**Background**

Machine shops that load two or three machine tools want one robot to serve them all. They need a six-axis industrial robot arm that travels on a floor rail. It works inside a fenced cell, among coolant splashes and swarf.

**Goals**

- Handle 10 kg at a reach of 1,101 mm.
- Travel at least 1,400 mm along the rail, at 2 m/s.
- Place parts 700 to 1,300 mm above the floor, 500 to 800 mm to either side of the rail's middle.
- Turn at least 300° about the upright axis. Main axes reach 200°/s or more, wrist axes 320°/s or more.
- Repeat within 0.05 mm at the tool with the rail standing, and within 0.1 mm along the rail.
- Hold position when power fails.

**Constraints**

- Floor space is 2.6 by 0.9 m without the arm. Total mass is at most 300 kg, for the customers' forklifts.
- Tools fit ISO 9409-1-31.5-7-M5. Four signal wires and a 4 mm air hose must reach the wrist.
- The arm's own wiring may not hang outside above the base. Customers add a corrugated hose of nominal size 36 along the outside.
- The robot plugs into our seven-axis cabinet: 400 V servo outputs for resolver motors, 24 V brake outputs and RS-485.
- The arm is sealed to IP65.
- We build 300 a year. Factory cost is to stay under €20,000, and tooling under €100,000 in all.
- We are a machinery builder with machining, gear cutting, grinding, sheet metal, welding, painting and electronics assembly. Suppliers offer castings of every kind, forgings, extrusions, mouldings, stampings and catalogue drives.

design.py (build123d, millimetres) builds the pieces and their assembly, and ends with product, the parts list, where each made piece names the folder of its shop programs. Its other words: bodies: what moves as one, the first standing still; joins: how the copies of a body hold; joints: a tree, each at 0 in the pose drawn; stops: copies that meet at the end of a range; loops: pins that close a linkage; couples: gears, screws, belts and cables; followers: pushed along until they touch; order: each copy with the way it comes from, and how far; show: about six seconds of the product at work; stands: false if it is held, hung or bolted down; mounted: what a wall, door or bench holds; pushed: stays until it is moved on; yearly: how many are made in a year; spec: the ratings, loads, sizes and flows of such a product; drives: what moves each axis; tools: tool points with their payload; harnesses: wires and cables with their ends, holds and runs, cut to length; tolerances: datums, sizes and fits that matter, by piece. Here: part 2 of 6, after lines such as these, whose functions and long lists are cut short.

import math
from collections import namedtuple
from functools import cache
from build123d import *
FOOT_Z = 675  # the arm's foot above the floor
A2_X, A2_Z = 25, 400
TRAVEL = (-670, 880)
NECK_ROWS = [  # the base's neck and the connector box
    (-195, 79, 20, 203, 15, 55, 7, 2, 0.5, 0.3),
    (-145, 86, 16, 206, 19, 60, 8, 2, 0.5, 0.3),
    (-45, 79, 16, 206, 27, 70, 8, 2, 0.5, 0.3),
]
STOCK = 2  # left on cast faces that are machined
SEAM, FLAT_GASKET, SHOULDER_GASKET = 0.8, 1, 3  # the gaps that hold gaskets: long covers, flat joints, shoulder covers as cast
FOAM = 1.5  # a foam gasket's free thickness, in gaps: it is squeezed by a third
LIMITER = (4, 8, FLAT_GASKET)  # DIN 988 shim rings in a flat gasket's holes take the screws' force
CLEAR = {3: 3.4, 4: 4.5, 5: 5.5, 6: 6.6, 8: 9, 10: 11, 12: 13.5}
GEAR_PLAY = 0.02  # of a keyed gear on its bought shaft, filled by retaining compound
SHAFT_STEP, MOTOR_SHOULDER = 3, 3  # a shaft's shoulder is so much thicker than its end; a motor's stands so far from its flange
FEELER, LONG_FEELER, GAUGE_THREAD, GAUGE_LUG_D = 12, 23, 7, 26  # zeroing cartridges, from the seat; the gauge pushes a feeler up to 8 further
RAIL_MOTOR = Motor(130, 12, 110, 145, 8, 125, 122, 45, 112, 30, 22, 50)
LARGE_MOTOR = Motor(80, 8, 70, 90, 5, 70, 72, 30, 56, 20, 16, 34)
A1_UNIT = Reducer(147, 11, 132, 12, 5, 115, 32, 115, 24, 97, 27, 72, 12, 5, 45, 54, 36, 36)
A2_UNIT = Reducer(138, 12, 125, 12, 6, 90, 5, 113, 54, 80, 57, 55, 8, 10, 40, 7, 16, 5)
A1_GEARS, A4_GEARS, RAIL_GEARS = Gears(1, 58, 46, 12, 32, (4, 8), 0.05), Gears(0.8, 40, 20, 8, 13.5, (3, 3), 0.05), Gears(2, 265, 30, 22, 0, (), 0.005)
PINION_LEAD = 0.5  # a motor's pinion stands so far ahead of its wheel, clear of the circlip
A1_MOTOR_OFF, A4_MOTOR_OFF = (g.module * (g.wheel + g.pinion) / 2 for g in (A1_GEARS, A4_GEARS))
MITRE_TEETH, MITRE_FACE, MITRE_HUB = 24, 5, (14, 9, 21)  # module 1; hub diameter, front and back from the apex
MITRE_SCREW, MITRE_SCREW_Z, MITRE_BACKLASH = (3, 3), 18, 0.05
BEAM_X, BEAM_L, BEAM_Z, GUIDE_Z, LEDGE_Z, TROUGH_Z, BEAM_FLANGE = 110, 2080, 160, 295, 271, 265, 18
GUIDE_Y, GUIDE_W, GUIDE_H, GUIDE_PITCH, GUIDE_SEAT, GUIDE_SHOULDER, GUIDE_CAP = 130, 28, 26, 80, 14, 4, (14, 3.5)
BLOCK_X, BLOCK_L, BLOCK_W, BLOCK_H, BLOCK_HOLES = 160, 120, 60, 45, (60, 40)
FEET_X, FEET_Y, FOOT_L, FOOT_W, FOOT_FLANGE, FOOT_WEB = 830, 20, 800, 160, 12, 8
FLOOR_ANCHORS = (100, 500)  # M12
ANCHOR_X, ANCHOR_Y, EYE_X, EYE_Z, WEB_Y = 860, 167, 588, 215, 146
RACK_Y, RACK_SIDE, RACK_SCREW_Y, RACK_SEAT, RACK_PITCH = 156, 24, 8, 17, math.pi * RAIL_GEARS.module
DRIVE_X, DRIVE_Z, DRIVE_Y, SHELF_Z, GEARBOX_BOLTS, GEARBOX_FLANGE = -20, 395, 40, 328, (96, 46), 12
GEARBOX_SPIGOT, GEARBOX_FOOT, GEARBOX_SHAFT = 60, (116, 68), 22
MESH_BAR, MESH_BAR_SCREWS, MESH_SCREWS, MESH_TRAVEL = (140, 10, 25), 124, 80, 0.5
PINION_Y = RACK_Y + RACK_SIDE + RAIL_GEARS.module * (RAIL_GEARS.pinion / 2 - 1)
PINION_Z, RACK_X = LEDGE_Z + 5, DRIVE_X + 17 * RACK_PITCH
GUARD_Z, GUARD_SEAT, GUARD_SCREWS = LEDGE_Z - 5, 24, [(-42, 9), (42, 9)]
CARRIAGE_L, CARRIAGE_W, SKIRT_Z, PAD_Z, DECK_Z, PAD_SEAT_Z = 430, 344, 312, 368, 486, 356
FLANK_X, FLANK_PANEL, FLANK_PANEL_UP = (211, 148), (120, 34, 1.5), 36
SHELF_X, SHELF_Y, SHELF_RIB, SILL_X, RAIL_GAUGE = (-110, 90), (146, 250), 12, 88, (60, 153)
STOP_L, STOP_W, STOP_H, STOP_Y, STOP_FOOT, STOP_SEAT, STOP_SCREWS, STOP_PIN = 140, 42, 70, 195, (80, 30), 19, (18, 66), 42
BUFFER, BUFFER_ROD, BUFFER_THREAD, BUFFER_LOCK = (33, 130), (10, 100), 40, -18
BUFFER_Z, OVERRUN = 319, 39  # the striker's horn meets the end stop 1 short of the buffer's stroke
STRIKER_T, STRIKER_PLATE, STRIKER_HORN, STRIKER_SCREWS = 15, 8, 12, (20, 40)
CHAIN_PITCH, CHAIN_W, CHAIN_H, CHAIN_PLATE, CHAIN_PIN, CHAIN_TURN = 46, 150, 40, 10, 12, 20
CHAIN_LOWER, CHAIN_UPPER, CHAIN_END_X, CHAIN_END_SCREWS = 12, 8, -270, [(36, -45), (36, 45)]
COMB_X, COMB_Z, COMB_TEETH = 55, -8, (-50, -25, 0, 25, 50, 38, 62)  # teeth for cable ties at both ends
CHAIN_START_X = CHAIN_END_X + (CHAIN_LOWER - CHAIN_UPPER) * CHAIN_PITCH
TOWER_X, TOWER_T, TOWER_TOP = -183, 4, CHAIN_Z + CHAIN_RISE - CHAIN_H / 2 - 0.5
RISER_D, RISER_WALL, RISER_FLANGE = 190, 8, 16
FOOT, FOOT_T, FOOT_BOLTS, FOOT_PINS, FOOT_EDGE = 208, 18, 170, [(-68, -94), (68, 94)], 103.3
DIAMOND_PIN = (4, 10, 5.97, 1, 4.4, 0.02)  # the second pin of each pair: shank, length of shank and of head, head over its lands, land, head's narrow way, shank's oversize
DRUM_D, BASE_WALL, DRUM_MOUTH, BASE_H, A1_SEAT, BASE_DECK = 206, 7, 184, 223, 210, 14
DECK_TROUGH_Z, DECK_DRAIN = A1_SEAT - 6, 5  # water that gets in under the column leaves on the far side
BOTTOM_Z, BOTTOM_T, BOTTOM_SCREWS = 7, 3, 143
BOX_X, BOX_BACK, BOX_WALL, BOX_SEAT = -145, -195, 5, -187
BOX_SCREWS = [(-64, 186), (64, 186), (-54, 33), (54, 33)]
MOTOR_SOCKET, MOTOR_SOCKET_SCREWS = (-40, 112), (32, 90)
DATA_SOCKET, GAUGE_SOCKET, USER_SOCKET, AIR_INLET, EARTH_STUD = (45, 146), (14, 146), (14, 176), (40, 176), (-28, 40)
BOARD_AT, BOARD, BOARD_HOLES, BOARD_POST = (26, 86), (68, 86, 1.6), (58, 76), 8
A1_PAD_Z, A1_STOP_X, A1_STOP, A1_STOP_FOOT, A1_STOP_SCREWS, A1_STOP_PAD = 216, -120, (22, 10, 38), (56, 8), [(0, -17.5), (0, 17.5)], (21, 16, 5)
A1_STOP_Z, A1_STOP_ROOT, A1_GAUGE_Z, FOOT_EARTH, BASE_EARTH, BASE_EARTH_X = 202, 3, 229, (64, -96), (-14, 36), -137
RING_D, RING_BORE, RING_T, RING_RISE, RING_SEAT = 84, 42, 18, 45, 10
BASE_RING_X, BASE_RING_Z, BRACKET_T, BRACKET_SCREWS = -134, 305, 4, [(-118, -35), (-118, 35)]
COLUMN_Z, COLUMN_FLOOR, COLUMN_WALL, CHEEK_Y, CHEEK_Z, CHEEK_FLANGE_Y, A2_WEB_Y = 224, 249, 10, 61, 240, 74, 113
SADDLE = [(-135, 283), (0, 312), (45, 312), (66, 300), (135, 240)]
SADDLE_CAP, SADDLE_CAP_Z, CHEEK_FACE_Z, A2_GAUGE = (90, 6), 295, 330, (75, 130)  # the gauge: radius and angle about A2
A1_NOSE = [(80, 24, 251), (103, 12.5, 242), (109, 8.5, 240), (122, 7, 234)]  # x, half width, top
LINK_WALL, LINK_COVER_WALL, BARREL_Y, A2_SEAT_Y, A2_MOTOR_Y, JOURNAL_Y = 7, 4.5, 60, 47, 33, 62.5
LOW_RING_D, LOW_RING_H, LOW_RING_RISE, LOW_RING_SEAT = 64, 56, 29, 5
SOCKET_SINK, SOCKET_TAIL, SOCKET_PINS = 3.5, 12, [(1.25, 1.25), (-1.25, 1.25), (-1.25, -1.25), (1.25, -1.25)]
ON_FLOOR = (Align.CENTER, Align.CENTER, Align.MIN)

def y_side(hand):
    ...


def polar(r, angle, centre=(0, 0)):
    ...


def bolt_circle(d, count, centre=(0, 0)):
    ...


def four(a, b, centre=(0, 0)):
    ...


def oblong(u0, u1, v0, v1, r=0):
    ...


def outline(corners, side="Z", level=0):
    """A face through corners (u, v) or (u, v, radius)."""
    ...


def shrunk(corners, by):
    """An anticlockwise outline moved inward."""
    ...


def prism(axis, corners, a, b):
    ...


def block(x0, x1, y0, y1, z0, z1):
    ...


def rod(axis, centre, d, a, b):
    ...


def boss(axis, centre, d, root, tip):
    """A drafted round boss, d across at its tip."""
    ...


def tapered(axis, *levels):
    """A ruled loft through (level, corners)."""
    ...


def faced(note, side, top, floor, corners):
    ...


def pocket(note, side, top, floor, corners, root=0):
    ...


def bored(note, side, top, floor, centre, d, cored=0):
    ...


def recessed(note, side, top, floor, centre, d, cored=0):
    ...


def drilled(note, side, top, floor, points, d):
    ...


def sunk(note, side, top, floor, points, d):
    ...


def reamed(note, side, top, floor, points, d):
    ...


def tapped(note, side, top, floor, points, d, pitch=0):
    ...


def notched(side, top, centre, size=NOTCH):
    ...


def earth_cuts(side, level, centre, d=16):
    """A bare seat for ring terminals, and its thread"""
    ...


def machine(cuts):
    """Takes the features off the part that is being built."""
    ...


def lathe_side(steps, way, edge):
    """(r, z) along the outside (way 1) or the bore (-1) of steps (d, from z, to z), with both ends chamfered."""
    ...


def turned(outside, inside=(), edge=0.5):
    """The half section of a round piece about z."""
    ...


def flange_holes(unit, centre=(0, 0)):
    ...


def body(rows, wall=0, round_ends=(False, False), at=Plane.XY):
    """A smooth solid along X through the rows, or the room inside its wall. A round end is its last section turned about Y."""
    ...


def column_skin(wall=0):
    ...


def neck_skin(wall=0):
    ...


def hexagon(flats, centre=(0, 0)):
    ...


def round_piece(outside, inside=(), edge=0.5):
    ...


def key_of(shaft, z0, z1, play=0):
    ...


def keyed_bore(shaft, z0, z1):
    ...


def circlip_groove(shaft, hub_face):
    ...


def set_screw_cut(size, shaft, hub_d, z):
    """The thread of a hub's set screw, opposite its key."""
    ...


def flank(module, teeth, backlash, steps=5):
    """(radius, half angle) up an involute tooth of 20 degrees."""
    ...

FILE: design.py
def gear_outline(module, teeth, backlash):
    sides = [[Vector(*polar(r, 360 * k / teeth - way * a)) for r, a in flank(module, teeth, backlash)[::way]] for k in range(teeth) for way in (1, -1)]
    return Face(Wire([edge for side, following in zip(sides, sides[1:] + sides[:1]) for edge in (Edge.make_spline(side), Edge.make_line(side[-1], following[0]))]))


def pinion_hub(gears, motor):
    """The length of hub that reaches the motor shaft's shoulder."""
    return motor.shaft + PINION_LEAD - gears.width - MOTOR_SHOULDER


def spur_gear(gears, teeth, shaft, hub=0):
    with BuildPart() as gear:
        extrude(gear_outline(gears.module, teeth, gears.backlash), gears.width, dir=(0, 0, 1))
        if hub:
            revolve(turned([(gears.hub, -hub, 1)], edge=0.3), Axis.Z)
            machine([set_screw_cut(gears.screw, shaft, gears.hub, -hub / 2)])
        revolve(outline([(0, -hub), *lathe_side([(shaft + GEAR_PLAY, -hub, gears.width)], -1, 0.3), (0, gears.width)], "Y"), Axis.Z, mode=Mode.SUBTRACT)
        add(key_of(shaft, -hub, gears.width, 0.2), mode=Mode.SUBTRACT)
    return gear.part


def make_mitre_gear():
    """The apex of the pitch cone is the origin; the hub points to +z."""
    r, lean, (hub, front, back) = MITRE_TEETH / 2, math.sqrt(0.5), MITRE_HUB
    toe, tooth = 1 - MITRE_FACE * lean / r, flank(1, MITRE_TEETH / lean, MITRE_BACKLASH, 4)
    heel = [Vector(r + (v - r / lean) * lean, way * (v * math.radians(a) - 0.03), r - (v - r / lean) * lean) for way in (1, -1) for v, a in ([(tooth[0][0] - 0.5, tooth[0][1])] + tooth)[::way]]
    root = (r - 1.25 * lean, r + 1.25 * lean)
    with BuildPart() as gear:
        revolve(outline([(0, front + 1), (root[0] * toe - 1, front + 1), (root[0] * (toe - 0.01), root[1] * (toe - 0.01)), (root[0] * 1.01, root[1] * 1.01), (r - 3, r + 3), (hub / 2, r + 3),
                         (hub / 2, back - 1), (5.4, back), (0, back)], "Y"), Axis.Z)
        with PolarLocations(0, MITRE_TEETH):
            add(Solid.make_loft([Wire.make_polygon(heel), Wire.make_polygon([p * toe for p in heel])], ruled=True))
        add(keyed_bore(8, 0, back), mode=Mode.SUBTRACT)
        machine([set_screw_cut(MITRE_SCREW, 8, hub, MITRE_SCREW_Z)])
    return gear.part


def pulley_middle(belt):
    return belt.hub + 1.5 + belt.width / 2


def pulley(belt, on_motor):
    """The motor's pulley guides the belt between two flanges; the driven one is open in front, so that the belt slides on."""
    r, face = belt.pitch * belt.teeth / (2 * math.pi) - belt.cord, belt.hub + 1
    grooves = [polar(r - sink, 360 * k / belt.teeth + math.degrees(way * wide / 2 / r)) for k in range(belt.teeth)
               for way, wide, sink in ((-1, belt.groove + 0.3, 0), (-1, 0.75 * belt.groove, belt.depth), (1, 0.75 * belt.groove, belt.depth), (1, belt.groove + 0.3, 0))]
    with BuildPart() as wheel:
        add(rod("Z", (0, 0), 1.6 * r, belt.hub - belt.long_hub if on_motor else 0, belt.hub))
        with Locations((0, 0, belt.hub), *[(0, 0, face + belt.width + 1)] * on_motor):
            Cylinder(r + 2, 1, align=ON_FLOOR)
        extrude(outline(grooves, "Z", face), belt.width + 1, dir=(0, 0, 1))
        add(keyed_bore(belt.bore, -belt.long_hub, 30), mode=Mode.SUBTRACT)
        machine([set_screw_cut(belt.screw, belt.bore, 2 * r, pulley_middle(belt))])
    return wheel.part


def toothed_belt(belt, span):
    """Round equal pulleys at the origin and span along -x."""
    r = belt.pitch * belt.teeth / (2 * math.pi)
    half = math.pi * r + span

    def at(s, inward):
        turns, s = divmod(s + math.pi * r / 2, half)
        x, y = polar(r - inward, math.degrees(s / r) - 90) if s < math.pi * r else (math.pi * r - s, r - inward)
        return (-span - x, -y) if turns % 2 else (x, y)

    tooth = [(-0.45, 0), (-0.3, belt.depth - 0.1), (0.3, belt.depth - 0.1), (0.45, 0)]
    back = r - belt.cord + belt.back
    with BuildPart() as band:
        add(prism("Z", oblong(-span - back, back, -back, back, back), belt.hub + 1.5, belt.hub + 1.5 + belt.width))
        add(prism("Z", [at(k * belt.pitch + u * belt.groove, belt.cord + v) for k in range(round(2 * half / belt.pitch)) for u, v in tooth], 0, 30), mode=Mode.SUBTRACT)
    return band.part


# ---------------------------------------------------------------- Plugs, sockets and fittings

def make_motor_socket():
    with BuildPart() as socket:
        extrude(outline(oblong(-22, 22, -51, 51, 5)), 4)
        extrude(outline(oblong(-20, 20, -40, 40, 6)), 18)
        extrude(outline(oblong(-16, 16, -37, 37, 6)), -14)
        with GridLocations(*MOTOR_SOCKET_SCREWS, 2, 2):
            Hole(CLEAR[4] / 2)
    return socket.part


HOOD_GLAND = Pos(0, 30, 52) * Rot(-55, 0, 0)  # the cable leaves downward and back


def make_motor_plug():
    with BuildPart() as hood:
        add(prism("X", [(-50, 9), (50, 9), (50, 40, 10), (22, 72, 14), (-26, 72, 26), (-50, 40, 24)], -25, 25))
        chamfer(hood.faces().filter_by(Axis.X).edges(), 2.5)
        add(prism("X", oblong(-24, 24, 14, 44, 12), -27, 27))  # release buttons
        add([HOOD_GLAND * prism("Z", hexagon(27), 0, 18), HOOD_GLAND * rod("Z", (0, 0), 23, 0, 26)])
        extrude(outline(oblong(-20, 20, -40, 40, 6)), 18, mode=Mode.SUBTRACT)
    return hood.part


def panel_socket(thread, flats, nose, high):
    with BuildPart() as socket:
        revolve(turned([(thread, -9, 0), (nose, 0, high)]), Axis.Z)
        extrude(outline(hexagon(flats)), 3)
    return socket.part


def air_fitting(thread, flats, nose, high, back):
    """A 4 mm hose is pushed into its nose; its back has a socket of that diameter."""
    with BuildPart() as fitting:
        add(panel_socket(thread, flats, nose, high))
        revolve(turned([(back, -10, -3), (2.5, -3, high - 10), (4, high - 10, high + 1)]), Axis.Z, mode=Mode.SUBTRACT)
    return fitting.part


def round_plug(thread, d, length):
    with BuildPart() as plug:
        revolve(turned([(d, 0, 0.3 * length), (d - 3, 0.3 * length, 0.36 * length), (d - 1, 0.36 * length, 0.75 * length), (d - 5, 0.75 * length, length)], edge=1), Axis.Z)
        add(prism("Z", hexagon(d - 4), 0.8 * length, 0.93 * length))
        Cylinder(thread / 2, 10, align=ON_FLOOR, mode=Mode.SUBTRACT)
    return plug.part


def make_tool_socket():
    """IEC 61076-2-104 M8, front mounted: a plug screws into its mouth, and its solder cups look inward."""
    with BuildPart() as socket:
        revolve(turned([(10, -SOCKET_TAIL, 0), (13, 0, 3)], edge=0.4), Axis.Z)
        revolve(outline(oblong(2.7, 4, -4, 3), "Y"), Axis.Z, mode=Mode.SUBTRACT)
        add([rod("Z", p, 1, -4, 3) for p in SOCKET_PINS], mode=Mode.SUBTRACT)
    return socket.part


def gauge_cartridge(feeler):
    with BuildPart() as cartridge:
        revolve(turned([(2, -feeler, -GAUGE_THREAD), (6, -GAUGE_THREAD, 0), (9, 0, 15)]), Axis.Z)
        extrude(outline(hexagon(10)), 8)
    return cartridge.part


def make_hose_ring():
    """A hinged holder for a corrugated hose; its foot is z = 0 and the hose runs along x."""
    r, half = RING_D / 2, RING_T / 2
    with BuildPart() as holder:
        add(rod("X", (0, RING_RISE), RING_D, -half, half))
        chamfer(holder.edges().filter_by(GeomType.CIRCLE), 1.5)
        add([prism("X", [(-16, z0), (16, z0), (28, z1), (-28, z1)], 1 - half, half - 1) for z0, z1 in ((0, 16), (2 * RING_RISE, 2 * RING_RISE - 16))])  # foot and lock
        add([rod("X", (way * (r - 2), RING_RISE), 9, 2 - half, half - 2) for way in (1, -1)])  # hinges
        add([block(3 - half, half - 3, 0, way * r, RING_RISE + up * 7, RING_RISE + up * 26) - rod("X", (0, RING_RISE), RING_D - 10, -half, half)
             for way in (1, -1) for up in (1, -1)], mode=Mode.SUBTRACT)  # pockets between the ribs of the rim
        add([rod("X", (0, RING_RISE), RING_D - 18, way * (half - 1.5), way * half) for way in (1, -1)], mode=Mode.SUBTRACT)
        add([rod("X", (0, RING_RISE), RING_BORE, -half, half), rod("Z", (0, 0), CLEAR[6], 0, 2 * RING_RISE), rod("Z", (0, 0), 10.5, RING_SEAT, 2 * RING_RISE),
             *(rod("Z", (0, y), 7, 2 * RING_RISE - 4, 2 * RING_RISE) for y in (-11, 11))], mode=Mode.SUBTRACT)
    return holder.part


def make_low_hose_ring():
    """The forearm's holder takes the same hose in a narrow rim, flat at foot and lock, which clears the root of the fork"""
    r, half, centre = LOW_RING_D / 2, RING_T / 2, (0, LOW_RING_RISE)
    with BuildPart() as holder:
        add(rod("X", centre, LOW_RING_D, -half, half))
        chamfer(holder.edges().filter_by(GeomType.CIRCLE), 1.5)
        add(block(-half, half, -r, r, 0, LOW_RING_H), mode=Mode.INTERSECT)  # foot and lock
        add([rod("X", (way * (r - 2), LOW_RING_RISE), 9, 2 - half, half - 2) for way in (1, -1)])  # hinges
        add([block(3 - half, half - 3, 0, way * r, LOW_RING_RISE + up * 7, LOW_RING_RISE + up * 20) - rod("X", centre, LOW_RING_D - 10, -half, half)
             for way in (1, -1) for up in (1, -1)], mode=Mode.SUBTRACT)  # pockets between the ribs of the rim
        add([rod("X", centre, RING_BORE, -half, half), rod("Z", (0, 0), CLEAR[5], 0, LOW_RING_H), rod("Z", (0, 0), 10.5, LOW_RING_SEAT, LOW_RING_H),
             *(rod("Z", (0, y), 7, LOW_RING_H - 4, LOW_RING_H) for y in (-11, 11))], mode=Mode.SUBTRACT)
    return holder.part


def stop_pad(size):
    with BuildPart() as pad:
        Box(*size, align=ON_FLOOR)
    return pad.part


# ---------------------------------------------------------------- Rail: beam pieces count x from the beam's middle

GUIDE_HOLES = [(k + 0.5) * GUIDE_PITCH - BEAM_L / 2 for k in range(BEAM_L // GUIDE_PITCH)]
RACK_HOLES = [20 * k * RACK_PITCH for k in range(-6, 7)]
STRIKER_XS = {way: face - way * STOCK for face, way in zip(SHELF_X, (-1, 1))}
STOP_XS = {way: end + x + way * (STRIKER_PLATE + BUFFER_ROD[1]) for end, (way, x) in zip(TRAVEL, STRIKER_XS.items())}
STOP_HOLES = [(x - way * u, STOP_Y) for way, x in STOP_XS.items() for u in STOP_SCREWS]
STOP_PINS = [(x - way * STOP_PIN, STOP_Y) for way, x in STOP_XS.items()]
BLOCK_SCREWS = [p for centre in four(2 * BLOCK_X, 2 * GUIDE_Y) for p in four(*BLOCK_HOLES, centre)]
TOWER_SCREWS = [(-BLOCK_X, hand * (GUIDE_Y + way * 18)) for hand in (-1, 1) for way in (-1, 1)]
GEARBOX_SCREWS = four(*GEARBOX_BOLTS, (DRIVE_X, PINION_Y))
STRIKER_HOLES = [(STOP_Y + y, BUFFER_Z) for y in STRIKER_SCREWS]
MESH_BAR_Y, MESH_BAR_Z = SHELF_Y[1] - STOCK, SHELF_Z + GEARBOX_FLANGE - 1 - MESH_BAR[2] / 2
MESH_BAR_HOLES, MESH_HOLES = ([(DRIVE_X + way * apart / 2, z) for way in (-1, 1)] for apart, z in ((MESH_BAR_SCREWS, MESH_BAR_Z - 7), (MESH_SCREWS, MESH_BAR_Z + 6)))
GUARD_HOLES = [(DRIVE_X + x, PINION_Y + y) for x, y in GUARD_SCREWS]
FOOT_HOLES = [(ANCHOR_X - FEET_X, hand * ANCHOR_Y - FEET_Y) for hand in (-1, 1)]


def make_foot_flange():
    with BuildPart() as flange:
        Box(FOOT_W, FOOT_L, FOOT_FLANGE)
        with Locations(*FOOT_HOLES):
            Hole(6)
    return flange.part


def make_foot_sole():
    with BuildPart() as sole:
        Box(FOOT_W, FOOT_L, FOOT_FLANGE)
        with GridLocations(*FLOOR_ANCHORS, 2, 2):
            Hole(CLEAR[12] / 2)
    return sole.part


def make_foot_web():
    with BuildPart() as web:
        Box(FOOT_WEB, FOOT_L, BEAM_Z - 2 * FOOT_FLANGE)
    return web.part


def beam_section(stock=0):
    """The extrusion's outline and its three chambers, as (y, z)."""
    flange, top, seat_in, crest = BEAM_Z + BEAM_FLANGE, GUIDE_Z + stock, GUIDE_Y - 18, GUIDE_Z + GUIDE_SHOULDER
    far, near = (hand * GUIDE_Y + GUIDE_W / 2 - stock for hand in (1, -1))
    outside = [(-185, BEAM_Z), (185, BEAM_Z), (185, flange), (WEB_Y, flange), (WEB_Y, LEDGE_Z - 24), (207, LEDGE_Z - 20), (207, LEDGE_Z + stock), (RACK_Y + stock, LEDGE_Z + stock),
               (RACK_Y + stock, crest), (far, crest), (far, top), (seat_in, top), (seat_in, TROUGH_Z + 14), (seat_in - 14, TROUGH_Z), (14 - seat_in, TROUGH_Z), (-seat_in, TROUGH_Z + 14),
               (-seat_in, crest), (near, crest), (near, top), (-WEB_Y, top), (-WEB_Y, flange), (-185, flange)]
    low, high = BEAM_Z + 7, TROUGH_Z - 8
    return outside, [[(a + 6, low), (b - 6, low), (b, low + 6), (b, high - 6), (b - 6, high), (a + 6, high), (a, high - 6), (a, low + 6)] for a, b in ((15 - WEB_Y, -66), (-60, 60), (66, WEB_Y - 15))]


def beam_cuts():
    end, crest = BEAM_L / 2, GUIDE_Z + GUIDE_SHOULDER
    return [
        *[pocket("Seat and shoulder of the guide", "+Z", crest + 1, GUIDE_Z, oblong(-end - 25, end + 25, hand * GUIDE_Y - 22, hand * GUIDE_Y + GUIDE_W / 2, 11)) for hand in (-1, 1)],
        pocket("Shoulder of the rack", "+Z", crest, LEDGE_Z + 1, oblong(-end - 25, end + 25, RACK_Y, RACK_Y + 22, 11)),
        pocket("Seat of the rack", "+Z", LEDGE_Z + 1, LEDGE_Z, oblong(-end - 25, end + 25, RACK_Y, 214, 11)),
        tapped("Guides", "+Z", GUIDE_Z, GUIDE_Z - 18, [(x, hand * GUIDE_Y) for hand in (-1, 1) for x in GUIDE_HOLES[::hand]], 8),
        tapped("Rack", "+Z", LEDGE_Z, LEDGE_Z - 15, [(RACK_X - BEAM_X + x, RACK_Y + RACK_SCREW_Y) for x in RACK_HOLES], 6),
        tapped("End stops", "+Z", LEDGE_Z, LEDGE_Z - 25, [(x - BEAM_X, y) for x, y in STOP_HOLES], 10),
        reamed("End stop pins", "+Z", LEDGE_Z, LEDGE_Z - 16, [(x - BEAM_X, y) for x, y in STOP_PINS], 10),
        notched("+Z", crest, (RAIL_GAUGE[0] - BEAM_X, RAIL_GAUGE[1])),
        *[recessed("Way to the far anchor bolt", "+Z", crest, LEDGE_Z - 25, (x, ANCHOR_Y), 27) for x in (-ANCHOR_X, ANCHOR_X)],
        tapped("Fixed end of the chain", "+Z", TROUGH_Z, TROUGH_Z - 11, [(CHAIN_START_X - BEAM_X + x, y) for x, y in CHAIN_END_SCREWS], 6),
        drilled("Anchor bolts", "+Z", BEAM_Z + BEAM_FLANGE, BEAM_Z - 1, [(x, -ANCHOR_Y) for x in (-ANCHOR_X, 0, ANCHOR_X)], CLEAR[12]),
        drilled("Anchor bolts", "-Z", BEAM_Z, BEAM_Z + BEAM_FLANGE + 1, [(x, ANCHOR_Y) for x in (-ANCHOR_X, 0, ANCHOR_X)], CLEAR[12]),
        *[tapped("Eye bolts", y_side(hand), hand * WEB_Y, hand * (WEB_Y - 19), [(-EYE_X, EYE_Z), (EYE_X, EYE_Z)], 12) for hand in (-1, 1)],
    ]


def make_beam():
    outside, chambers = beam_section(1)
    with BuildPart() as beam:
        extrude(outline(outside, "X"), BEAM_L / 2, both=True)
        for chamber in chambers:
            extrude(outline(chamber, "X"), BEAM_L / 2, both=True, mode=Mode.SUBTRACT)
        machine(beam_cuts())
    return beam.part


def guide_section(play=0):
    side = [(GUIDE_W / 2, 0), (GUIDE_W / 2, 8), (10, 12), (10, 15), (GUIDE_W / 2, 19), (GUIDE_W / 2, GUIDE_H - 3), (11, GUIDE_H + play)]
    return [(y + play, z) for y, z in side] + [(-y - play, z) for y, z in side[::-1]]


def make_guide_rail():
    with BuildPart() as rail:
        extrude(outline(guide_section(), "X"), BEAM_L / 2, both=True)
        with Locations(*[(x, 0, GUIDE_H) for x in GUIDE_HOLES]):
            CounterBoreHole(CLEAR[8] / 2, 7, GUIDE_H - GUIDE_SEAT)
    return rail.part


def make_guide_block():
    with BuildPart() as runner:
        add([block(-46, 46, -BLOCK_W / 2, BLOCK_W / 2, 6, BLOCK_H), block(-BLOCK_L / 2, BLOCK_L / 2, 1 - BLOCK_W / 2, BLOCK_W / 2 - 1, 6, BLOCK_H - 1.5)])
        add(rod("X", (0, BLOCK_H - 9), 7, 0, BLOCK_L / 2 + 11))  # grease nipple
        for centre in ((-21, BLOCK_H - 16), (21, BLOCK_H - 16)):  # heads of the wiper's screws
            add(rod("X", centre, 7, 0, BLOCK_L / 2 + 2.5) - prism("X", hexagon(2.5, centre), BLOCK_L / 2 + 1, BLOCK_L))
        extrude(outline(guide_section(0.05), "X"), BLOCK_L, both=True, mode=Mode.SUBTRACT)
        with Locations(*[(x, y, BLOCK_H) for x, y in four(*BLOCK_HOLES)]):
            Hole(4, 11)
    return runner.part


def make_rack():
    """Its back is y = 0, and its teeth point to +y."""
    m, half, slope = RAIL_GEARS.module, RAIL_GEARS.wheel * RACK_PITCH / 2, math.tan(math.radians(20))
    tip, root = (RACK_PITCH / 4 - RAIL_GEARS.backlash * m / 2 + rise * m * slope for rise in (-1, 1.25))
    floor, count = RACK_SIDE - 2.25 * m, RAIL_GEARS.wheel // 2
    teeth = [(k * RACK_PITCH + u, v) for k in range(count, -count - 1, -1) for u, v in ((root, floor), (tip, RACK_SIDE), (-tip, RACK_SIDE), (-root, floor))]
    with BuildPart() as rack:
        extrude(Face(Wire.make_polygon([(-half, 0), (half, 0), (half, floor), *teeth, (-half, floor)])), RACK_SIDE, dir=(0, 0, 1))
        with Locations(*[(x, RACK_SCREW_Y, RACK_SIDE) for x in RACK_HOLES]):
            CounterBoreHole(CLEAR[6] / 2, 5.5, RACK_SIDE - RACK_SEAT)
    return rack.part

def make_eye_bolt():  # DIN 580 M12
    with BuildPart() as bolt:
        revolve(turned([(12, -20, 0), (30, 0, 8)], edge=1), Axis.Z)
        with Locations((0, 0, 28)):
            Torus(21, 6, rotation=(0, 90, 0))
    return bolt.part


END_STOP = oblong(-STOP_L, STOP_FOOT[0], -STOP_W / 2, STOP_W / 2)  # its foot and the buffer's rod point to +x


def end_stop_cuts():
    holes, axis, (toe, foot) = [(x, 0) for x in STOP_SCREWS], [(0, BUFFER_Z - LEDGE_Z)], STOP_FOOT
    return [pocket("Top of the foot", "+Z", STOP_H, foot, oblong(0, toe + 12, -STOP_W / 2 - 12, STOP_W / 2 + 12, 11)),
            sunk("Screw heads", "+Z", foot, STOP_SEAT, holes, 18), drilled("Screws", "+Z", STOP_SEAT, -1, holes, CLEAR[10]), reamed("Pin", "+Z", foot, -1, [(STOP_PIN, 0)], 10),
            tapped("Lock screw", "+Z", STOP_H, STOP_H - 9, [(BUFFER_LOCK, 0)], 5),
            drilled("Body of the buffer", "-X", -STOP_L, -BUFFER_THREAD, axis, BUFFER[0] + 1), tapped("Buffer", "-X", -STOP_L, 4, axis, BUFFER[0], 1.5)]


def make_rail_buffer():  # its rod is drawn fully out, as one piece with its body
    return round_piece([(BUFFER[0], -BUFFER[1], 0), (BUFFER_ROD[0], 0, BUFFER_ROD[1])], edge=1)


def milled(corners, high, cuts):
    with BuildPart() as part:
        extrude(outline(corners), high, dir=(0, 0, 1))
        machine(cuts)
    return part.part


def make_end_stop():
    return milled(END_STOP, STOP_H, end_stop_cuts())


def striker_plan():
    """The buffer's rod comes along y = 0 and meets the plate; the horn beside it is the solid stop."""
    tip, heel, toe = STRIKER_PLATE + BUFFER_ROD[1] - OVERRUN, -STOP_W / 2, STRIKER_SCREWS[-1] + 9
    return [(0, heel, 7), (tip, heel, 1), (tip, heel + STRIKER_HORN, 1), (STRIKER_PLATE, heel + STRIKER_HORN, 3), (STRIKER_PLATE, toe, 1), (0, toe, 1)]


def striker_cuts():
    return [drilled("Screws", "-X", 0, STRIKER_PLATE + 0.5, [(y, STRIKER_T / 2) for y in STRIKER_SCREWS], CLEAR[6])]


def make_buffer_striker():
    return milled(striker_plan(), STRIKER_T, striker_cuts())


# ---------------------------------------------------------------- Carriage and riser

def eight(x0, y0, x1, y1, r):
    """An outline with corners at (x0, y0) and (x1, y1) in each quadrant."""
    return [(i * x, j * y, r) for i, j, order in ((1, 1, 1), (-1, 1, -1), (-1, -1, 1), (1, -1, -1)) for x, y in ((x0, y0), (x1, y1))[::order]]


def drive_bracket():
    """The gearbox's shelf grows out of the back wall, between two ribs"""
    (x0, x1), (y0, y1), wall, top = SHELF_X, SHELF_Y, GUIDE_Y + BLOCK_W / 2 - STOCK, SHELF_Z - STOCK
    shelf, crest = oblong(x0, x1, wall, y1, 4), PAD_Z - 5
    back = [(-120, SKIRT_Z), (120, SKIRT_Z), (120, crest), (x1 - SHELF_RIB - 2, crest), (x1 - SHELF_RIB - 3, top, 6), (x0 + SHELF_RIB + 3, top, 6), (x0 + SHELF_RIB + 2, crest), (-120, crest)]
    ribs = [tapered("Z", (top - 1, oblong(x + 0.5, x + SHELF_RIB - 0.5, wall + 4, y1 - 5)), (crest, oblong(x + 1.5, x + SHELF_RIB - 1.5, wall + 4, CARRIAGE_W / 2 + 8))) for x in (x0, x1 - SHELF_RIB)]
    return [tapered("Z", (SKIRT_Z, shelf), (top, shrunk(shelf, 0.4))), prism("Y", back, wall, CARRIAGE_W / 2 - 2), prism("Z", oblong(-SILL_X, SILL_X, y0, wall + 12, 8), SKIRT_Z, top), *ribs]


def flank_panel():
    """The sunk field in the right flank, with edges shallow enough to draw."""
    (long, high, deep), foot = FLANK_PANEL, Vector(FLANK_X[0], 0, PAD_Z - 4)
    up = (Vector(FLANK_X[1], 0, DECK_Z + STOCK) - foot).normalized()
    field = [(*p, 8) for p in four(long, high)]
    return Location(Plane(foot + up * FLANK_PANEL_UP, (0, 1, 0), Vector(0, 1, 0).cross(up))) * tapered("Z", (-deep, shrunk(field, 2.5 * deep)), (0.2, shrunk(field, -0.5)))


def carriage_blank():
    plate = oblong(-CARRIAGE_L / 2, CARRIAGE_L / 2, -CARRIAGE_W / 2, CARRIAGE_W / 2, 8)
    chin = [(-112, -150, 5), (-108, -170, 20), (-52, -188, 40), (52, -188, 40), (108, -170, 20), (112, -150, 5)]
    with BuildPart() as blank:
        add(tapered("Z", (SKIRT_Z, plate), (PAD_Z, shrunk(plate, 1.5))))
        add(tapered("Z", (PAD_Z - 4, eight(FLANK_X[0], 92, 100, 97, 6)), (DECK_Z + STOCK, eight(FLANK_X[1], 32, 96, 96, 6))))  # flanks
        add(flank_panel(), mode=Mode.SUBTRACT)
        add(tapered("Z", (PAD_Z - 4, eight(117, 168, 50, 169.5, 10)), (DECK_Z + STOCK, eight(108, 108, 32, 147, 10))))  # hood over the drive
        add([tapered("Z", (SKIRT_Z, chin), (PAD_Z - 12, shrunk(chin, 3))), *drive_bracket()])
        add([boss("Z", p, 18, SHELF_Z - 4, SHELF_Z + STOCK) for p in GEARBOX_SCREWS])
    return blank.part


def carriage_core():
    window = [(-58, 326, 12), (58, 326, 12), (104, 362, 16), (100, 474, 22), (52, 474, 10), (38, 465, 10), (-38, 465, 10), (-52, 474, 10), (-100, 474, 22), (-104, 362, 16)]
    wall = GUIDE_Y + BLOCK_W / 2 - STOCK
    with BuildPart() as core:
        add([prism("Y", window, -200, 173), block(SHELF_X[0] + SHELF_RIB, 0, 0, 173, SHELF_Z - STOCK, 400)])
        add([prism("Z", oblong(-98, 98, -162, wall, 8), 290, 400), prism("X", oblong(-86, 86, 290, PAD_Z - 12, 8), -230, 230)])
        add(tapered("Z", (PAD_Z - 14, eight(203, 78, 90, 85, 6)), (DECK_Z - 18, eight(144, 30, 88, 70, 6))))
        add([prism("X", oblong(y0, y1, 290, GUIDE_Z + BLOCK_H - STOCK, 2), -230, 230) for y0, y1 in ((-GUIDE_Y - 34, 34 - GUIDE_Y), (GUIDE_Y - 34, wall))])
        add(drive_bracket(), mode=Mode.SUBTRACT)
    return core.part


def carriage_cuts():
    spare = [polar(125, 90 * k) for k in range(4)]
    top, datum, end, r = GUIDE_Z + BLOCK_H, GUIDE_Y + BLOCK_W / 2, CARRIAGE_L / 2 + 12, GEARBOX_SPIGOT / 2
    return [
        pocket("Seats of the near guide blocks", "-Z", top - STOCK - 1, top, oblong(-end, end, -GUIDE_Y - 32, 32 - GUIDE_Y, 11)),
        *[pocket("Datum edge of the far guide block", "-Z", SKIRT_Z, top, oblong(way * (SILL_X + 1), way * end, datum - 22, datum, 11)) for way in (-1, 1)],
        *[pocket("Seat of the far guide block", "-Z", top - STOCK - 1, top, oblong(way * (SILL_X + 1), way * end, GUIDE_Y - 32, datum, 11)) for way in (-1, 1)],
        pocket("Slot of the gearbox: its flanks take the thrust", "-Z", SKIRT_Z, SHELF_Z + 3, oblong(DRIVE_X - r, DRIVE_X + r, PINION_Y - r - MESH_TRAVEL, PINION_Y + 75, r)),
        *[pocket("Seat of the striker", "-Z", SKIRT_Z, SHELF_Z, oblong(x, x + way * 13, CARRIAGE_W / 2 + 0.5, SHELF_Y[1] + 8, 6.5)) for way, x in STRIKER_XS.items()],
        pocket("Seat of the mesh bar", "-Z", SKIRT_Z, SHELF_Z, oblong(SHELF_X[0] - 8, SHELF_X[1] + 8, MESH_BAR_Y, MESH_BAR_Y + 13, 6.5)),
        tapped("Gauge cartridge", "-Z", SKIRT_Z, SHELF_Z, [RAIL_GAUGE], 6),
        drilled("Guide blocks", "-Z", top, PAD_SEAT_Z + 1, BLOCK_SCREWS, CLEAR[8]),
        tapped("Gearbox", "-Z", SKIRT_Z, SHELF_Z + 5, GEARBOX_SCREWS, 8),
        tapped("Pinion guard", "-Z", SKIRT_Z, SKIRT_Z + 9.5, GUARD_HOLES, 5),
        faced("Deck", "+Z", DECK_Z + 3, DECK_Z, oblong(-152, 152, -152, 152)),
        sunk("Pads of the gearbox", "+Z", SHELF_Z + STOCK, SHELF_Z, GEARBOX_SCREWS, 20),
        sunk("Heads of the block screws", "+Z", PAD_Z, PAD_SEAT_Z, BLOCK_SCREWS, 14),
        tapped("Riser, square and turned by 45 degrees", "+Z", DECK_Z, DECK_Z - 25, four(FOOT_BOLTS, FOOT_BOLTS) + spare, 10),
        reamed("Riser pins", "+Z", DECK_Z, DECK_Z - 13, FOOT_PINS[:1] + [polar(119, 90 * k + 9) for k in range(4)], 6),
        reamed("Diamond pin", "+Z", DECK_Z, DECK_Z - 13, FOOT_PINS[1:], DIAMOND_PIN[0]),
        tapped("Chain tower", "-Z", top - STOCK, PAD_Z + 2, TOWER_SCREWS + [(-x, y) for x, y in TOWER_SCREWS], 6),
    ]


def shelf_edge_cuts():
    return [*[tapped("Striker", side, x, x - way * 14, STRIKER_HOLES, 6) for side, (way, x) in zip(("-X", "+X"), STRIKER_XS.items())],
            tapped("Mesh bar", "+Y", MESH_BAR_Y, MESH_BAR_Y - 12, MESH_BAR_HOLES, 6)]


def make_carriage():
    with BuildPart() as carriage:
        add(carriage_blank())
        add(carriage_core(), mode=Mode.SUBTRACT)
        machine(carriage_cuts() + shelf_edge_cuts())
    return carriage.part


def mesh_bar_cuts():
    back = MESH_BAR_Y + MESH_BAR[1]
    return [drilled("Screws", "+Y", back, MESH_BAR_Y - 0.5, MESH_BAR_HOLES, CLEAR[6]), tapped("Adjusting screws", "+Y", back, MESH_BAR_Y - 2, MESH_HOLES, 6)]


def make_mesh_bar():
    """Its two screws push the slackened gearbox along the slot until the pinion has 0.02 of backlash; nuts lock them"""
    with BuildPart() as bar:
        with Locations((DRIVE_X, MESH_BAR_Y + MESH_BAR[1] / 2, MESH_BAR_Z)):
            Box(*MESH_BAR)
        machine(mesh_bar_cuts())
    return bar.part


RISER_H = FOOT_Z - DECK_Z
RISER_PLAN = [(*polar(r, 90 * k + a), fillet) for k in range(4) for r, a, fillet in ((117, 0, 110), (114, 27, 30), (150, 45, 19), (114, 63, 30))]


def riser_blank():
    r, low, high = RISER_D / 2, RISER_FLANGE - 2, RISER_H - RISER_FLANGE
    with BuildPart() as blank:
        revolve(outline([(0, 0), (r + 10, 0), (r + 10, low + 1), (r, low + 3, 9), (r, high - 2, 5), (r + 7, high - 1), (r + 7, RISER_H), (0, RISER_H)], "Y"), Axis.Z)
        add([tapered("Z", (inner, RISER_PLAN), (outer, shrunk(RISER_PLAN, 0.4))) for inner, outer in ((low, -STOCK), (high, RISER_H + STOCK))])
    return blank.part


def riser_core():
    return rod("Z", (0, 0), RISER_D - 2 * RISER_WALL, -10, RISER_H + 10)


def riser_cuts():
    bolts, plan = four(FOOT_BOLTS, FOOT_BOLTS), oblong(-116, 116, -116, 116)
    return [faced("Underside", "-Z", -3, 0, plan), drilled("Bolts to the carriage", "-Z", 0, RISER_FLANGE, bolts, CLEAR[10]), reamed("Pins", "-Z", 0, RISER_FLANGE, FOOT_PINS, 6),
            faced("Top", "+Z", RISER_H + 3, RISER_H, plan), tapped("Foot bolts", "+Z", RISER_H, RISER_H - RISER_FLANGE - 3, bolts, 10),
            reamed("Dowel", "+Z", RISER_H, RISER_H - RISER_FLANGE - 1, FOOT_PINS[:1], 6), reamed("Diamond pin", "+Z", RISER_H, RISER_H - RISER_FLANGE - 1, FOOT_PINS[1:], DIAMOND_PIN[0])]


def make_riser():
    with BuildPart() as riser:
        add(riser_blank())
        add(riser_core(), mode=Mode.SUBTRACT)
        machine(riser_cuts())
    return riser.part


GUARD, GUARD_H = oblong(-50, 50, RACK_Y + 7 - PINION_Y, 39, 4), SKIRT_Z - GUARD_Z


def guard_cuts():
    r, ledge = RAIL_GEARS.module * (RAIL_GEARS.pinion / 2 + 1) + 2.5, LEDGE_Z - GUARD_Z
    return [pocket("Room for the pinion", "+Z", GUARD_H, ledge, oblong(-r, r, -80, r, 30)),
            drilled("Screws", "+Z", GUARD_H, GUARD_SEAT - 1, GUARD_SCREWS, CLEAR[5]),
            pocket("Way of the beam's ledge", "-Z", 0, ledge + 2, oblong(-60, 60, -55, 1, 8)),
            pocket("Way of the rack", "-Z", ledge + 2, ledge + 2 + RACK_SIDE, oblong(-60, 60, -55, RACK_Y + RACK_SIDE + 2 - PINION_Y, 8)),
            sunk("Screw heads", "-Z", 0, GUARD_SEAT, GUARD_SCREWS, 10)]


def make_pinion_guard():
    return milled(GUARD, GUARD_H, guard_cuts())


def make_gearbox_housing():
    """About the output axis, with the seat at z = 0."""
    rise, face, half = DRIVE_Z - SHELF_Z, DRIVE_Y - PINION_Y, RAIL_MOTOR.side / 2
    with BuildPart() as housing:
        revolve(turned([(GEARBOX_SPIGOT, -20, GEARBOX_FLANGE), (90, GEARBOX_FLANGE, rise + 48)], edge=2), Axis.Z)
        extrude(outline([(*p, 8) for p in four(*GEARBOX_FOOT)]), GEARBOX_FLANGE)
        add([rod("Y", (0, rise), 72, -60, 0), rod("Y", (0, rise), 116, face, -55), prism("Y", oblong(-half, half, rise - half, rise + half, 8), face, face + 16)])
        add([rod("Y", (0, rise), RAIL_MOTOR.pilot, face, face + 3), rod("Y", (0, rise), 44.1, face, 0), rod("Z", (0, 0), 40.1, -20, rise + 30),
             *(rod("Y", p, 8, face, face + 16) for p in bolt_circle(RAIL_MOTOR.circle, 4, (0, rise))), *(rod("Z", p, CLEAR[8], 0, GEARBOX_FLANGE) for p in four(*GEARBOX_BOLTS))], mode=Mode.SUBTRACT)
    return housing.part


def make_gearbox_output():
    low, rise = PINION_Z - SHELF_Z, DRIVE_Z - SHELF_Z
    with BuildPart() as shaft:
        revolve(turned([(GEARBOX_SHAFT, low - 3, low + RAIL_GEARS.width), (40, low + RAIL_GEARS.width, rise - 20)]), Axis.Z)
        add(circlip_groove(GEARBOX_SHAFT, low), mode=Mode.SUBTRACT)
        with Locations((0, 0, rise - 20)):
            Cone(19, 9, 10, align=ON_FLOOR, rotation=(0, 0, -90))
        add(key_of(GEARBOX_SHAFT, low + 1, low + RAIL_GEARS.width - 1))
    return shaft.part


def make_gearbox_input():
    with BuildPart() as shaft:
        revolve(turned([(44, 6, PINION_Y - DRIVE_Y - 23), (40, PINION_Y - DRIVE_Y - 23, PINION_Y - DRIVE_Y - 20)]), Axis.Z)
        with Locations((0, 0, PINION_Y - DRIVE_Y - 20)):
            Cone(19, 9, 10, align=ON_FLOOR, rotation=(0, 0, 90))
        add(keyed_bore(RAIL_MOTOR.shaft_d, 0, RAIL_MOTOR.shaft + 1), mode=Mode.SUBTRACT)
    return shaft.part


# ---------------------------------------------------------------- Drag chain: each link's origin is its hole

def chain_ear(x, hand, pinned):
    """The round end of a side plate: the inner one has the pin, the outer one its hole."""
    outer, middle, inner = (hand * (CHAIN_W / 2 - k * CHAIN_PLATE / 2) for k in range(3))
    if pinned:
        return rod("Y", (x, 0), CHAIN_H, inner, middle - hand * 0.2) + rod("Y", (x, 0), CHAIN_PIN, inner, outer)
    return rod("Y", (x, 0), CHAIN_H, middle, outer) - rod("Y", (x, 0), CHAIN_PIN + 0.2, inner, outer)


def chain_plates(*ends):
    """Both side plates, with ends (x, pinned)."""
    with BuildPart() as plates:
        for hand in (1, -1):
            outer, middle, inner = (hand * (CHAIN_W / 2 - k * CHAIN_PLATE / 2) for k in range(3))
            add(block(8, CHAIN_PITCH - 8, inner, outer, -CHAIN_H / 2, CHAIN_H / 2))
            for x, pinned in ends:
                add(rod("Y", (x, 0), CHAIN_H + 1, *((middle - hand * 0.2, outer) if pinned else (inner, middle))), mode=Mode.SUBTRACT)
                add(chain_ear(x, hand, pinned))
    return plates.part


def make_chain_link():
    middle, half, top = CHAIN_PITCH / 2, CHAIN_W / 2, CHAIN_H / 2
    with BuildPart() as link:
        add(chain_plates((0, False), (CHAIN_PITCH, True)))
        add(block(middle - 9, middle + 9, -half, half, top - 4, top))  # crossbar
        add([block(middle - 9, middle + 9, hand * (half - 26), hand * half, -top, 4 - top) for hand in (1, -1)])  # tabs
        add([block(middle - 2, middle + 2, hand * (half - 21), hand * (half - 17), -top, top) for hand in (1, -1)], mode=Mode.SUBTRACT)  # eyes for the opening tool
    return link.part


def chain_end(pinned):
    low = -CHAIN_H / 2 - 0.5
    with BuildPart() as end:
        add(chain_plates((0, pinned)))
        add(block(24, 48, -CHAIN_W / 2, CHAIN_W / 2, low, low + 5))
        add([block(43, 48, -66, 66, low, COMB_Z), *(block(43, COMB_X + 7, y - 4, y + 4, COMB_Z - 4, COMB_Z) for y in COMB_TEETH)])
        with Locations(*CHAIN_END_SCREWS):
            Hole(CLEAR[6] / 2)
    return end.part


# Half the tower's upright as (y, z), from the top down the leg and up into the arch
TOWER_SIDE = [(75, TOWER_TOP), (75, 500, 40), (GUIDE_Y + 28, 390, 30), (GUIDE_Y + 28, PAD_Z), (GUIDE_Y - 28, PAD_Z), (GUIDE_Y - 28, 424, 14), (56, 442, 30)]
TOWER_HOLES, TOWER_HOLE, TOWER_TOE, TOWER_SHELF = [(-46, 480), (0, 482), (46, 480)], 34, -146, -254


def both_sides(half):
    return half + [(-c[0], *c[1:]) for c in half[::-1]]


def make_chain_tower():
    t, back = TOWER_T, TOWER_X - TOWER_T
    with BuildPart() as tower:
        extrude(outline([(TOWER_TOE, PAD_Z), (TOWER_TOE, PAD_Z + t), (TOWER_X, PAD_Z + t, t), (TOWER_X, TOWER_TOP, 2 * t), (TOWER_SHELF, TOWER_TOP), (TOWER_SHELF, TOWER_TOP - t),
                         (back, TOWER_TOP - t, t), (back, PAD_Z, 2 * t)], "Y"), 170, both=True)
        add(prism("X", both_sides(TOWER_SIDE), TOWER_SHELF, TOWER_TOE), mode=Mode.INTERSECT)
        add([rod("X", p, TOWER_HOLE, back, TOWER_X) for p in TOWER_HOLES], mode=Mode.SUBTRACT)
        with Locations(*TOWER_SCREWS, *[(CHAIN_END_X + x, y) for x, y in CHAIN_END_SCREWS]):
            Hole(CLEAR[6] / 2, FOOT_Z)
    return tower.part


# ---------------------------------------------------------------- Base

BOTTOM = [(99, 54, 12), (54, 99, 12), (-54, 99, 12), (-99, 54, 12), (-99, -54, 12), (-54, -99, 12), (54, -99, 12), (99, -54, 12)]
A1_STOP_PLAN = oblong(-A1_STOP[0] / 2, A1_STOP[0] / 2, -A1_STOP_FOOT[0] / 2, A1_STOP_FOOT[0] / 2, 5.5)


def base_blank():
    half = FOOT / 2
    with BuildPart() as blank:
        add(tapered("Y", *[(y, oblong(-120, 120, -4, FOOT_T + rise)) for y, rise in ((-half - 1, 1.5), (0, 3.5), (half + 1, 1.5))]))
        add(prism("Z", [(half + 1, 0), (half - 1, half, 14), (1 - half, half, 14), (-half - 1, 0), (1 - half, -half, 14), (half - 1, -half, 14)], -4, 30), mode=Mode.INTERSECT)
        add(rod("Z", (0, 0), DRUM_D, -4, BASE_H + 4))
        add(neck_skin() & block(BOX_X - 4, 0, -100, 100, 0, 220))
        add(tapered("Y", *[(y, oblong(-138 - rise, -80, 200, A1_PAD_Z + 1.5 + rise)) for y, rise in ((-45, 0), (0, 1), (45, 0))]))  # pad of the A1 stop
    return blank.part


def base_core():
    ceiling, bore, drive = A1_SEAT - BASE_DECK, DRUM_D / 2 - BASE_WALL, LARGE_MOTOR.side / 2 + 1.5
    with BuildPart() as core:
        add(neck_skin(BASE_WALL) & block(BOX_X - 10, -55, -100, 100, 26, ceiling - 2))
        add([prism("X", oblong(y - math.copysign(7, y), 2 * y, z - math.copysign(7, z - 100), 2 * z - 100, 6), BOX_X - 20, BOX_X + 16) for y, z in BOX_SCREWS], mode=Mode.SUBTRACT)
        add([prism("X", oblong(BASE_EARTH[0] - 6, BASE_EARTH[0] + 6, 0, BASE_EARTH[1] + 6, 6), BASE_EARTH_X - STOCK, BASE_EARTH_X + 13),
             *(boss("Z", (A1_STOP_X + x, y), 17, ceiling, A1_STOP_Z - 13) for x, y in A1_STOP_SCREWS)], mode=Mode.SUBTRACT)
        revolve(outline([(0, -10), (DRUM_MOUTH / 2, -10), (DRUM_MOUTH / 2, 11), (bore, FOOT_T, 5), (bore, ceiling, 5), (A1_UNIT.rear_d / 2 - STOCK, ceiling), (A1_UNIT.rear_d / 2 - STOCK, A1_SEAT + STOCK),
                         (78, A1_SEAT + STOCK), (81, DECK_TROUGH_Z, 3), (96, DECK_TROUGH_Z, 3), (96, BASE_H + 10), (0, BASE_H + 10)], "Y"), Axis.Z)
        add(prism("Z", oblong(0, A1_MOTOR_OFF + drive, -drive, drive, 12), 35, ceiling - 12))  # room for the A1 drive's corners
    return core.part


def base_cuts():
    return [
        faced("Foot", "-Z", -5, 0, oblong(-106, 106, -106, 106)),
        pocket("Recess of the bottom plate", "-Z", 0, BOTTOM_Z, BOTTOM),
        pocket("Locating edge", "-Z", 0, FOOT_T + 5, oblong(FOOT_EDGE, FOOT_EDGE + 22, -110, 110, 11)),
        drilled("Foot bolts", "-Z", 0, FOOT_T + 4, four(FOOT_BOLTS, FOOT_BOLTS), CLEAR[10]),
        reamed("Foot pins", "-Z", 0, FOOT_T + 4, FOOT_PINS, 6),
        tapped("Bottom plate", "-Z", BOTTOM_Z, BOTTOM_Z + 7.5, four(BOTTOM_SCREWS, BOTTOM_SCREWS), 4),
        faced("Rim", "+Z", BASE_H + 5, BASE_H, oblong(-105, 105, -105, 105)),
        recessed("Seat of the A1 unit", "+Z", A1_SEAT + 3, A1_SEAT, (0, 0), 160, 110),
        bored("Pilot of the A1 unit", "+Z", A1_SEAT, A1_SEAT - BASE_DECK - 1, (0, 0), A1_UNIT.rear_d, 110),
        pocket("Pad of the A1 stop", "+Z", A1_PAD_Z + 3, A1_PAD_Z, oblong(-152, -105, -60, 60, 11)),
        *[pocket("Bolt seat", y_side(hand), hand * (FOOT / 2 + 1), hand * 74, oblong(way * 69, way * 115, FOOT_T, FOOT_T + 13, 6.5)) for hand in (1, -1) for way in (1, -1)],
        tapped("A1 unit", "+Z", A1_SEAT, A1_SEAT - BASE_DECK - 2, flange_holes(A1_UNIT), 5),
        pocket("Pocket of the A1 stop", "+Z", A1_PAD_Z, A1_STOP_Z, [(A1_STOP_X + x, y, r) for x, y, r in shrunk(A1_STOP_PLAN, -0.05)]),
        tapped("A1 stop", "+Z", A1_STOP_Z, A1_STOP_Z - 17, [(A1_STOP_X + x, y) for x, y in A1_STOP_SCREWS], 8),
        pocket("Seat of the earth lug", "-Y", -FOOT / 2 - 1, FOOT_EARTH[1] + 6, oblong(FOOT_EARTH[0] - 13, FOOT_EARTH[0] + 22, FOOT_T, FOOT_T + 13, 6.5)),
        tapped("Earth screw", "-Z", 0, FOOT_T + 4, [FOOT_EARTH], 5),
        tapped("Ring bracket", "+Z", A1_PAD_Z, A1_PAD_Z - 10, BRACKET_SCREWS, 5),
        faced("Joint of the connector box", "-X", BOX_X - 5, BOX_X, oblong(-90, 90, 12, 210)),
        tapped("Connector box", "-X", BOX_X, BOX_X + 10, BOX_SCREWS, 4),
        *earth_cuts("-X", BASE_EARTH_X, BASE_EARTH),
    ]


def base_drain_cut():
    return drilled("Drain of the deck", "+Y", DRUM_D / 2, DRUM_D / 2 - BASE_WALL - 4, [(0, DECK_TROUGH_Z + DECK_DRAIN / 2 + 0.5)], DECK_DRAIN)


def make_base():
    with BuildPart() as base:
        add(base_blank())
        add(base_core(), mode=Mode.SUBTRACT)
        machine([*base_cuts(), base_drain_cut()])
    return base.part


def make_bottom_plate():
    with BuildPart() as plate:
        extrude(outline(shrunk(BOTTOM, 0.4)), BOTTOM_T)
        with GridLocations(BOTTOM_SCREWS, BOTTOM_SCREWS, 2, 2):
            Hole(CLEAR[4] / 2)
    return plate.part


def make_bottom_gasket():
    with BuildPart() as gasket:
        extrude(outline(shrunk(BOTTOM, 0.4)), FOAM * FLAT_GASKET)
        Hole(DRUM_MOUTH / 2)
        with GridLocations(BOTTOM_SCREWS, BOTTOM_SCREWS, 2, 2):
            Hole(LIMITER[1] / 2)
    return gasket.part


def joint_gasket(cover, screws):
    """Foam as free, cut to the joint face of a cover that goes on along x."""
    with BuildPart() as gasket:
        extrude(cover.faces().filter_by(Axis.X).sort_by(Axis.X)[-1], FOAM * FLAT_GASKET)
        add([rod("X", p, LIMITER[1], BOX_BACK, 0) for p in screws], mode=Mode.SUBTRACT)
    return gasket.part


def box_outside():
    return body([NECK_ROWS[0], (BOX_X + 1, *NECK_ROWS[1][1:])])


def box_core():
    with BuildPart() as room:
        add(body([NECK_ROWS[0], (BOX_X + 3, *NECK_ROWS[1][1:])], 4) & block(BOX_BACK + BOX_WALL, 0, -100, 100, 0, 220))
        for y, z in BOX_SCREWS:
            corner = lambda r: oblong(y - math.copysign(r, y), 2 * y, z - math.copysign(r, z - 100), 2 * z - 100, 6)
            add(tapered("X", (BOX_BACK, corner(8)), (BOX_X + 5, corner(6.5))), mode=Mode.SUBTRACT)
        add([boss("X", p, 9, BOX_BACK, BOX_BACK + 2 * BOX_WALL) for p in four(*BOARD_HOLES, BOARD_AT)], mode=Mode.SUBTRACT)
    return room.part


def box_cuts():
    inner, (y, z) = BOX_BACK + BOX_WALL, MOTOR_SOCKET
    return [
        faced("Joint", "+X", BOX_X + 2, BOX_X - FLAT_GASKET, oblong(-90, 90, 12, 210)),
        tapped("Board posts", "+X", inner + BOX_WALL, inner - 1, four(*BOARD_HOLES, BOARD_AT), 3),
        pocket("Window of the motor socket", "-X", BOX_BACK, inner + 1, oblong(y - 17, y + 17, z - 38, z + 38, 5.5)),
        sunk("Screw heads", "-X", BOX_BACK, BOX_SEAT, BOX_SCREWS, 8),
        drilled("Screws", "-X", BOX_SEAT, BOX_X - FLAT_GASKET, BOX_SCREWS, CLEAR[4]),
        tapped("Motor socket and earth", "-X", BOX_BACK, inner + 2, [*four(*MOTOR_SOCKET_SCREWS, MOTOR_SOCKET), EARTH_STUD], 4),
        tapped("Data socket and user socket", "-X", BOX_BACK, inner + 3, [DATA_SOCKET, USER_SOCKET], 16, 1.5),
        tapped("Gauge socket and air inlet", "-X", BOX_BACK, inner + 3, [GAUGE_SOCKET, AIR_INLET], 12, 1),
    ]


@cache
def make_connector_box():
    with BuildPart() as box:
        add(box_outside())
        add(box_core(), mode=Mode.SUBTRACT)
        machine(box_cuts())
    return box.part


def make_box_gasket():
    return joint_gasket(make_connector_box(), BOX_SCREWS)


# ---------------------------------------------------------------- Rotating column

A2_AT = (A2_X, A2_Z)
A1_OUT = A1_SEAT + A1_UNIT.out
A2_OUT = A2_SEAT_Y + A2_UNIT.out
A2_GAUGE_AT = polar(*A2_GAUGE, A2_AT)


def saddle(drop, half):
    return prism("Y", [(x, z - drop) for x, z in SADDLE] + [(135, 500), (-135, 500)], -half, half)


def column_blank():
    low = COLUMN_Z + 2
    with BuildPart() as blank:
        add(column_skin())
        add(tapered("X", *[(x, [(-half, low, 2), (0, low - 0.7), (half, low, 2), (half - 0.5, top, 2), (0, top + 0.7), (0.5 - half, top, 2)]) for x, half, top in A1_NOSE]))  # nose of the A1 stop
    return blank.part
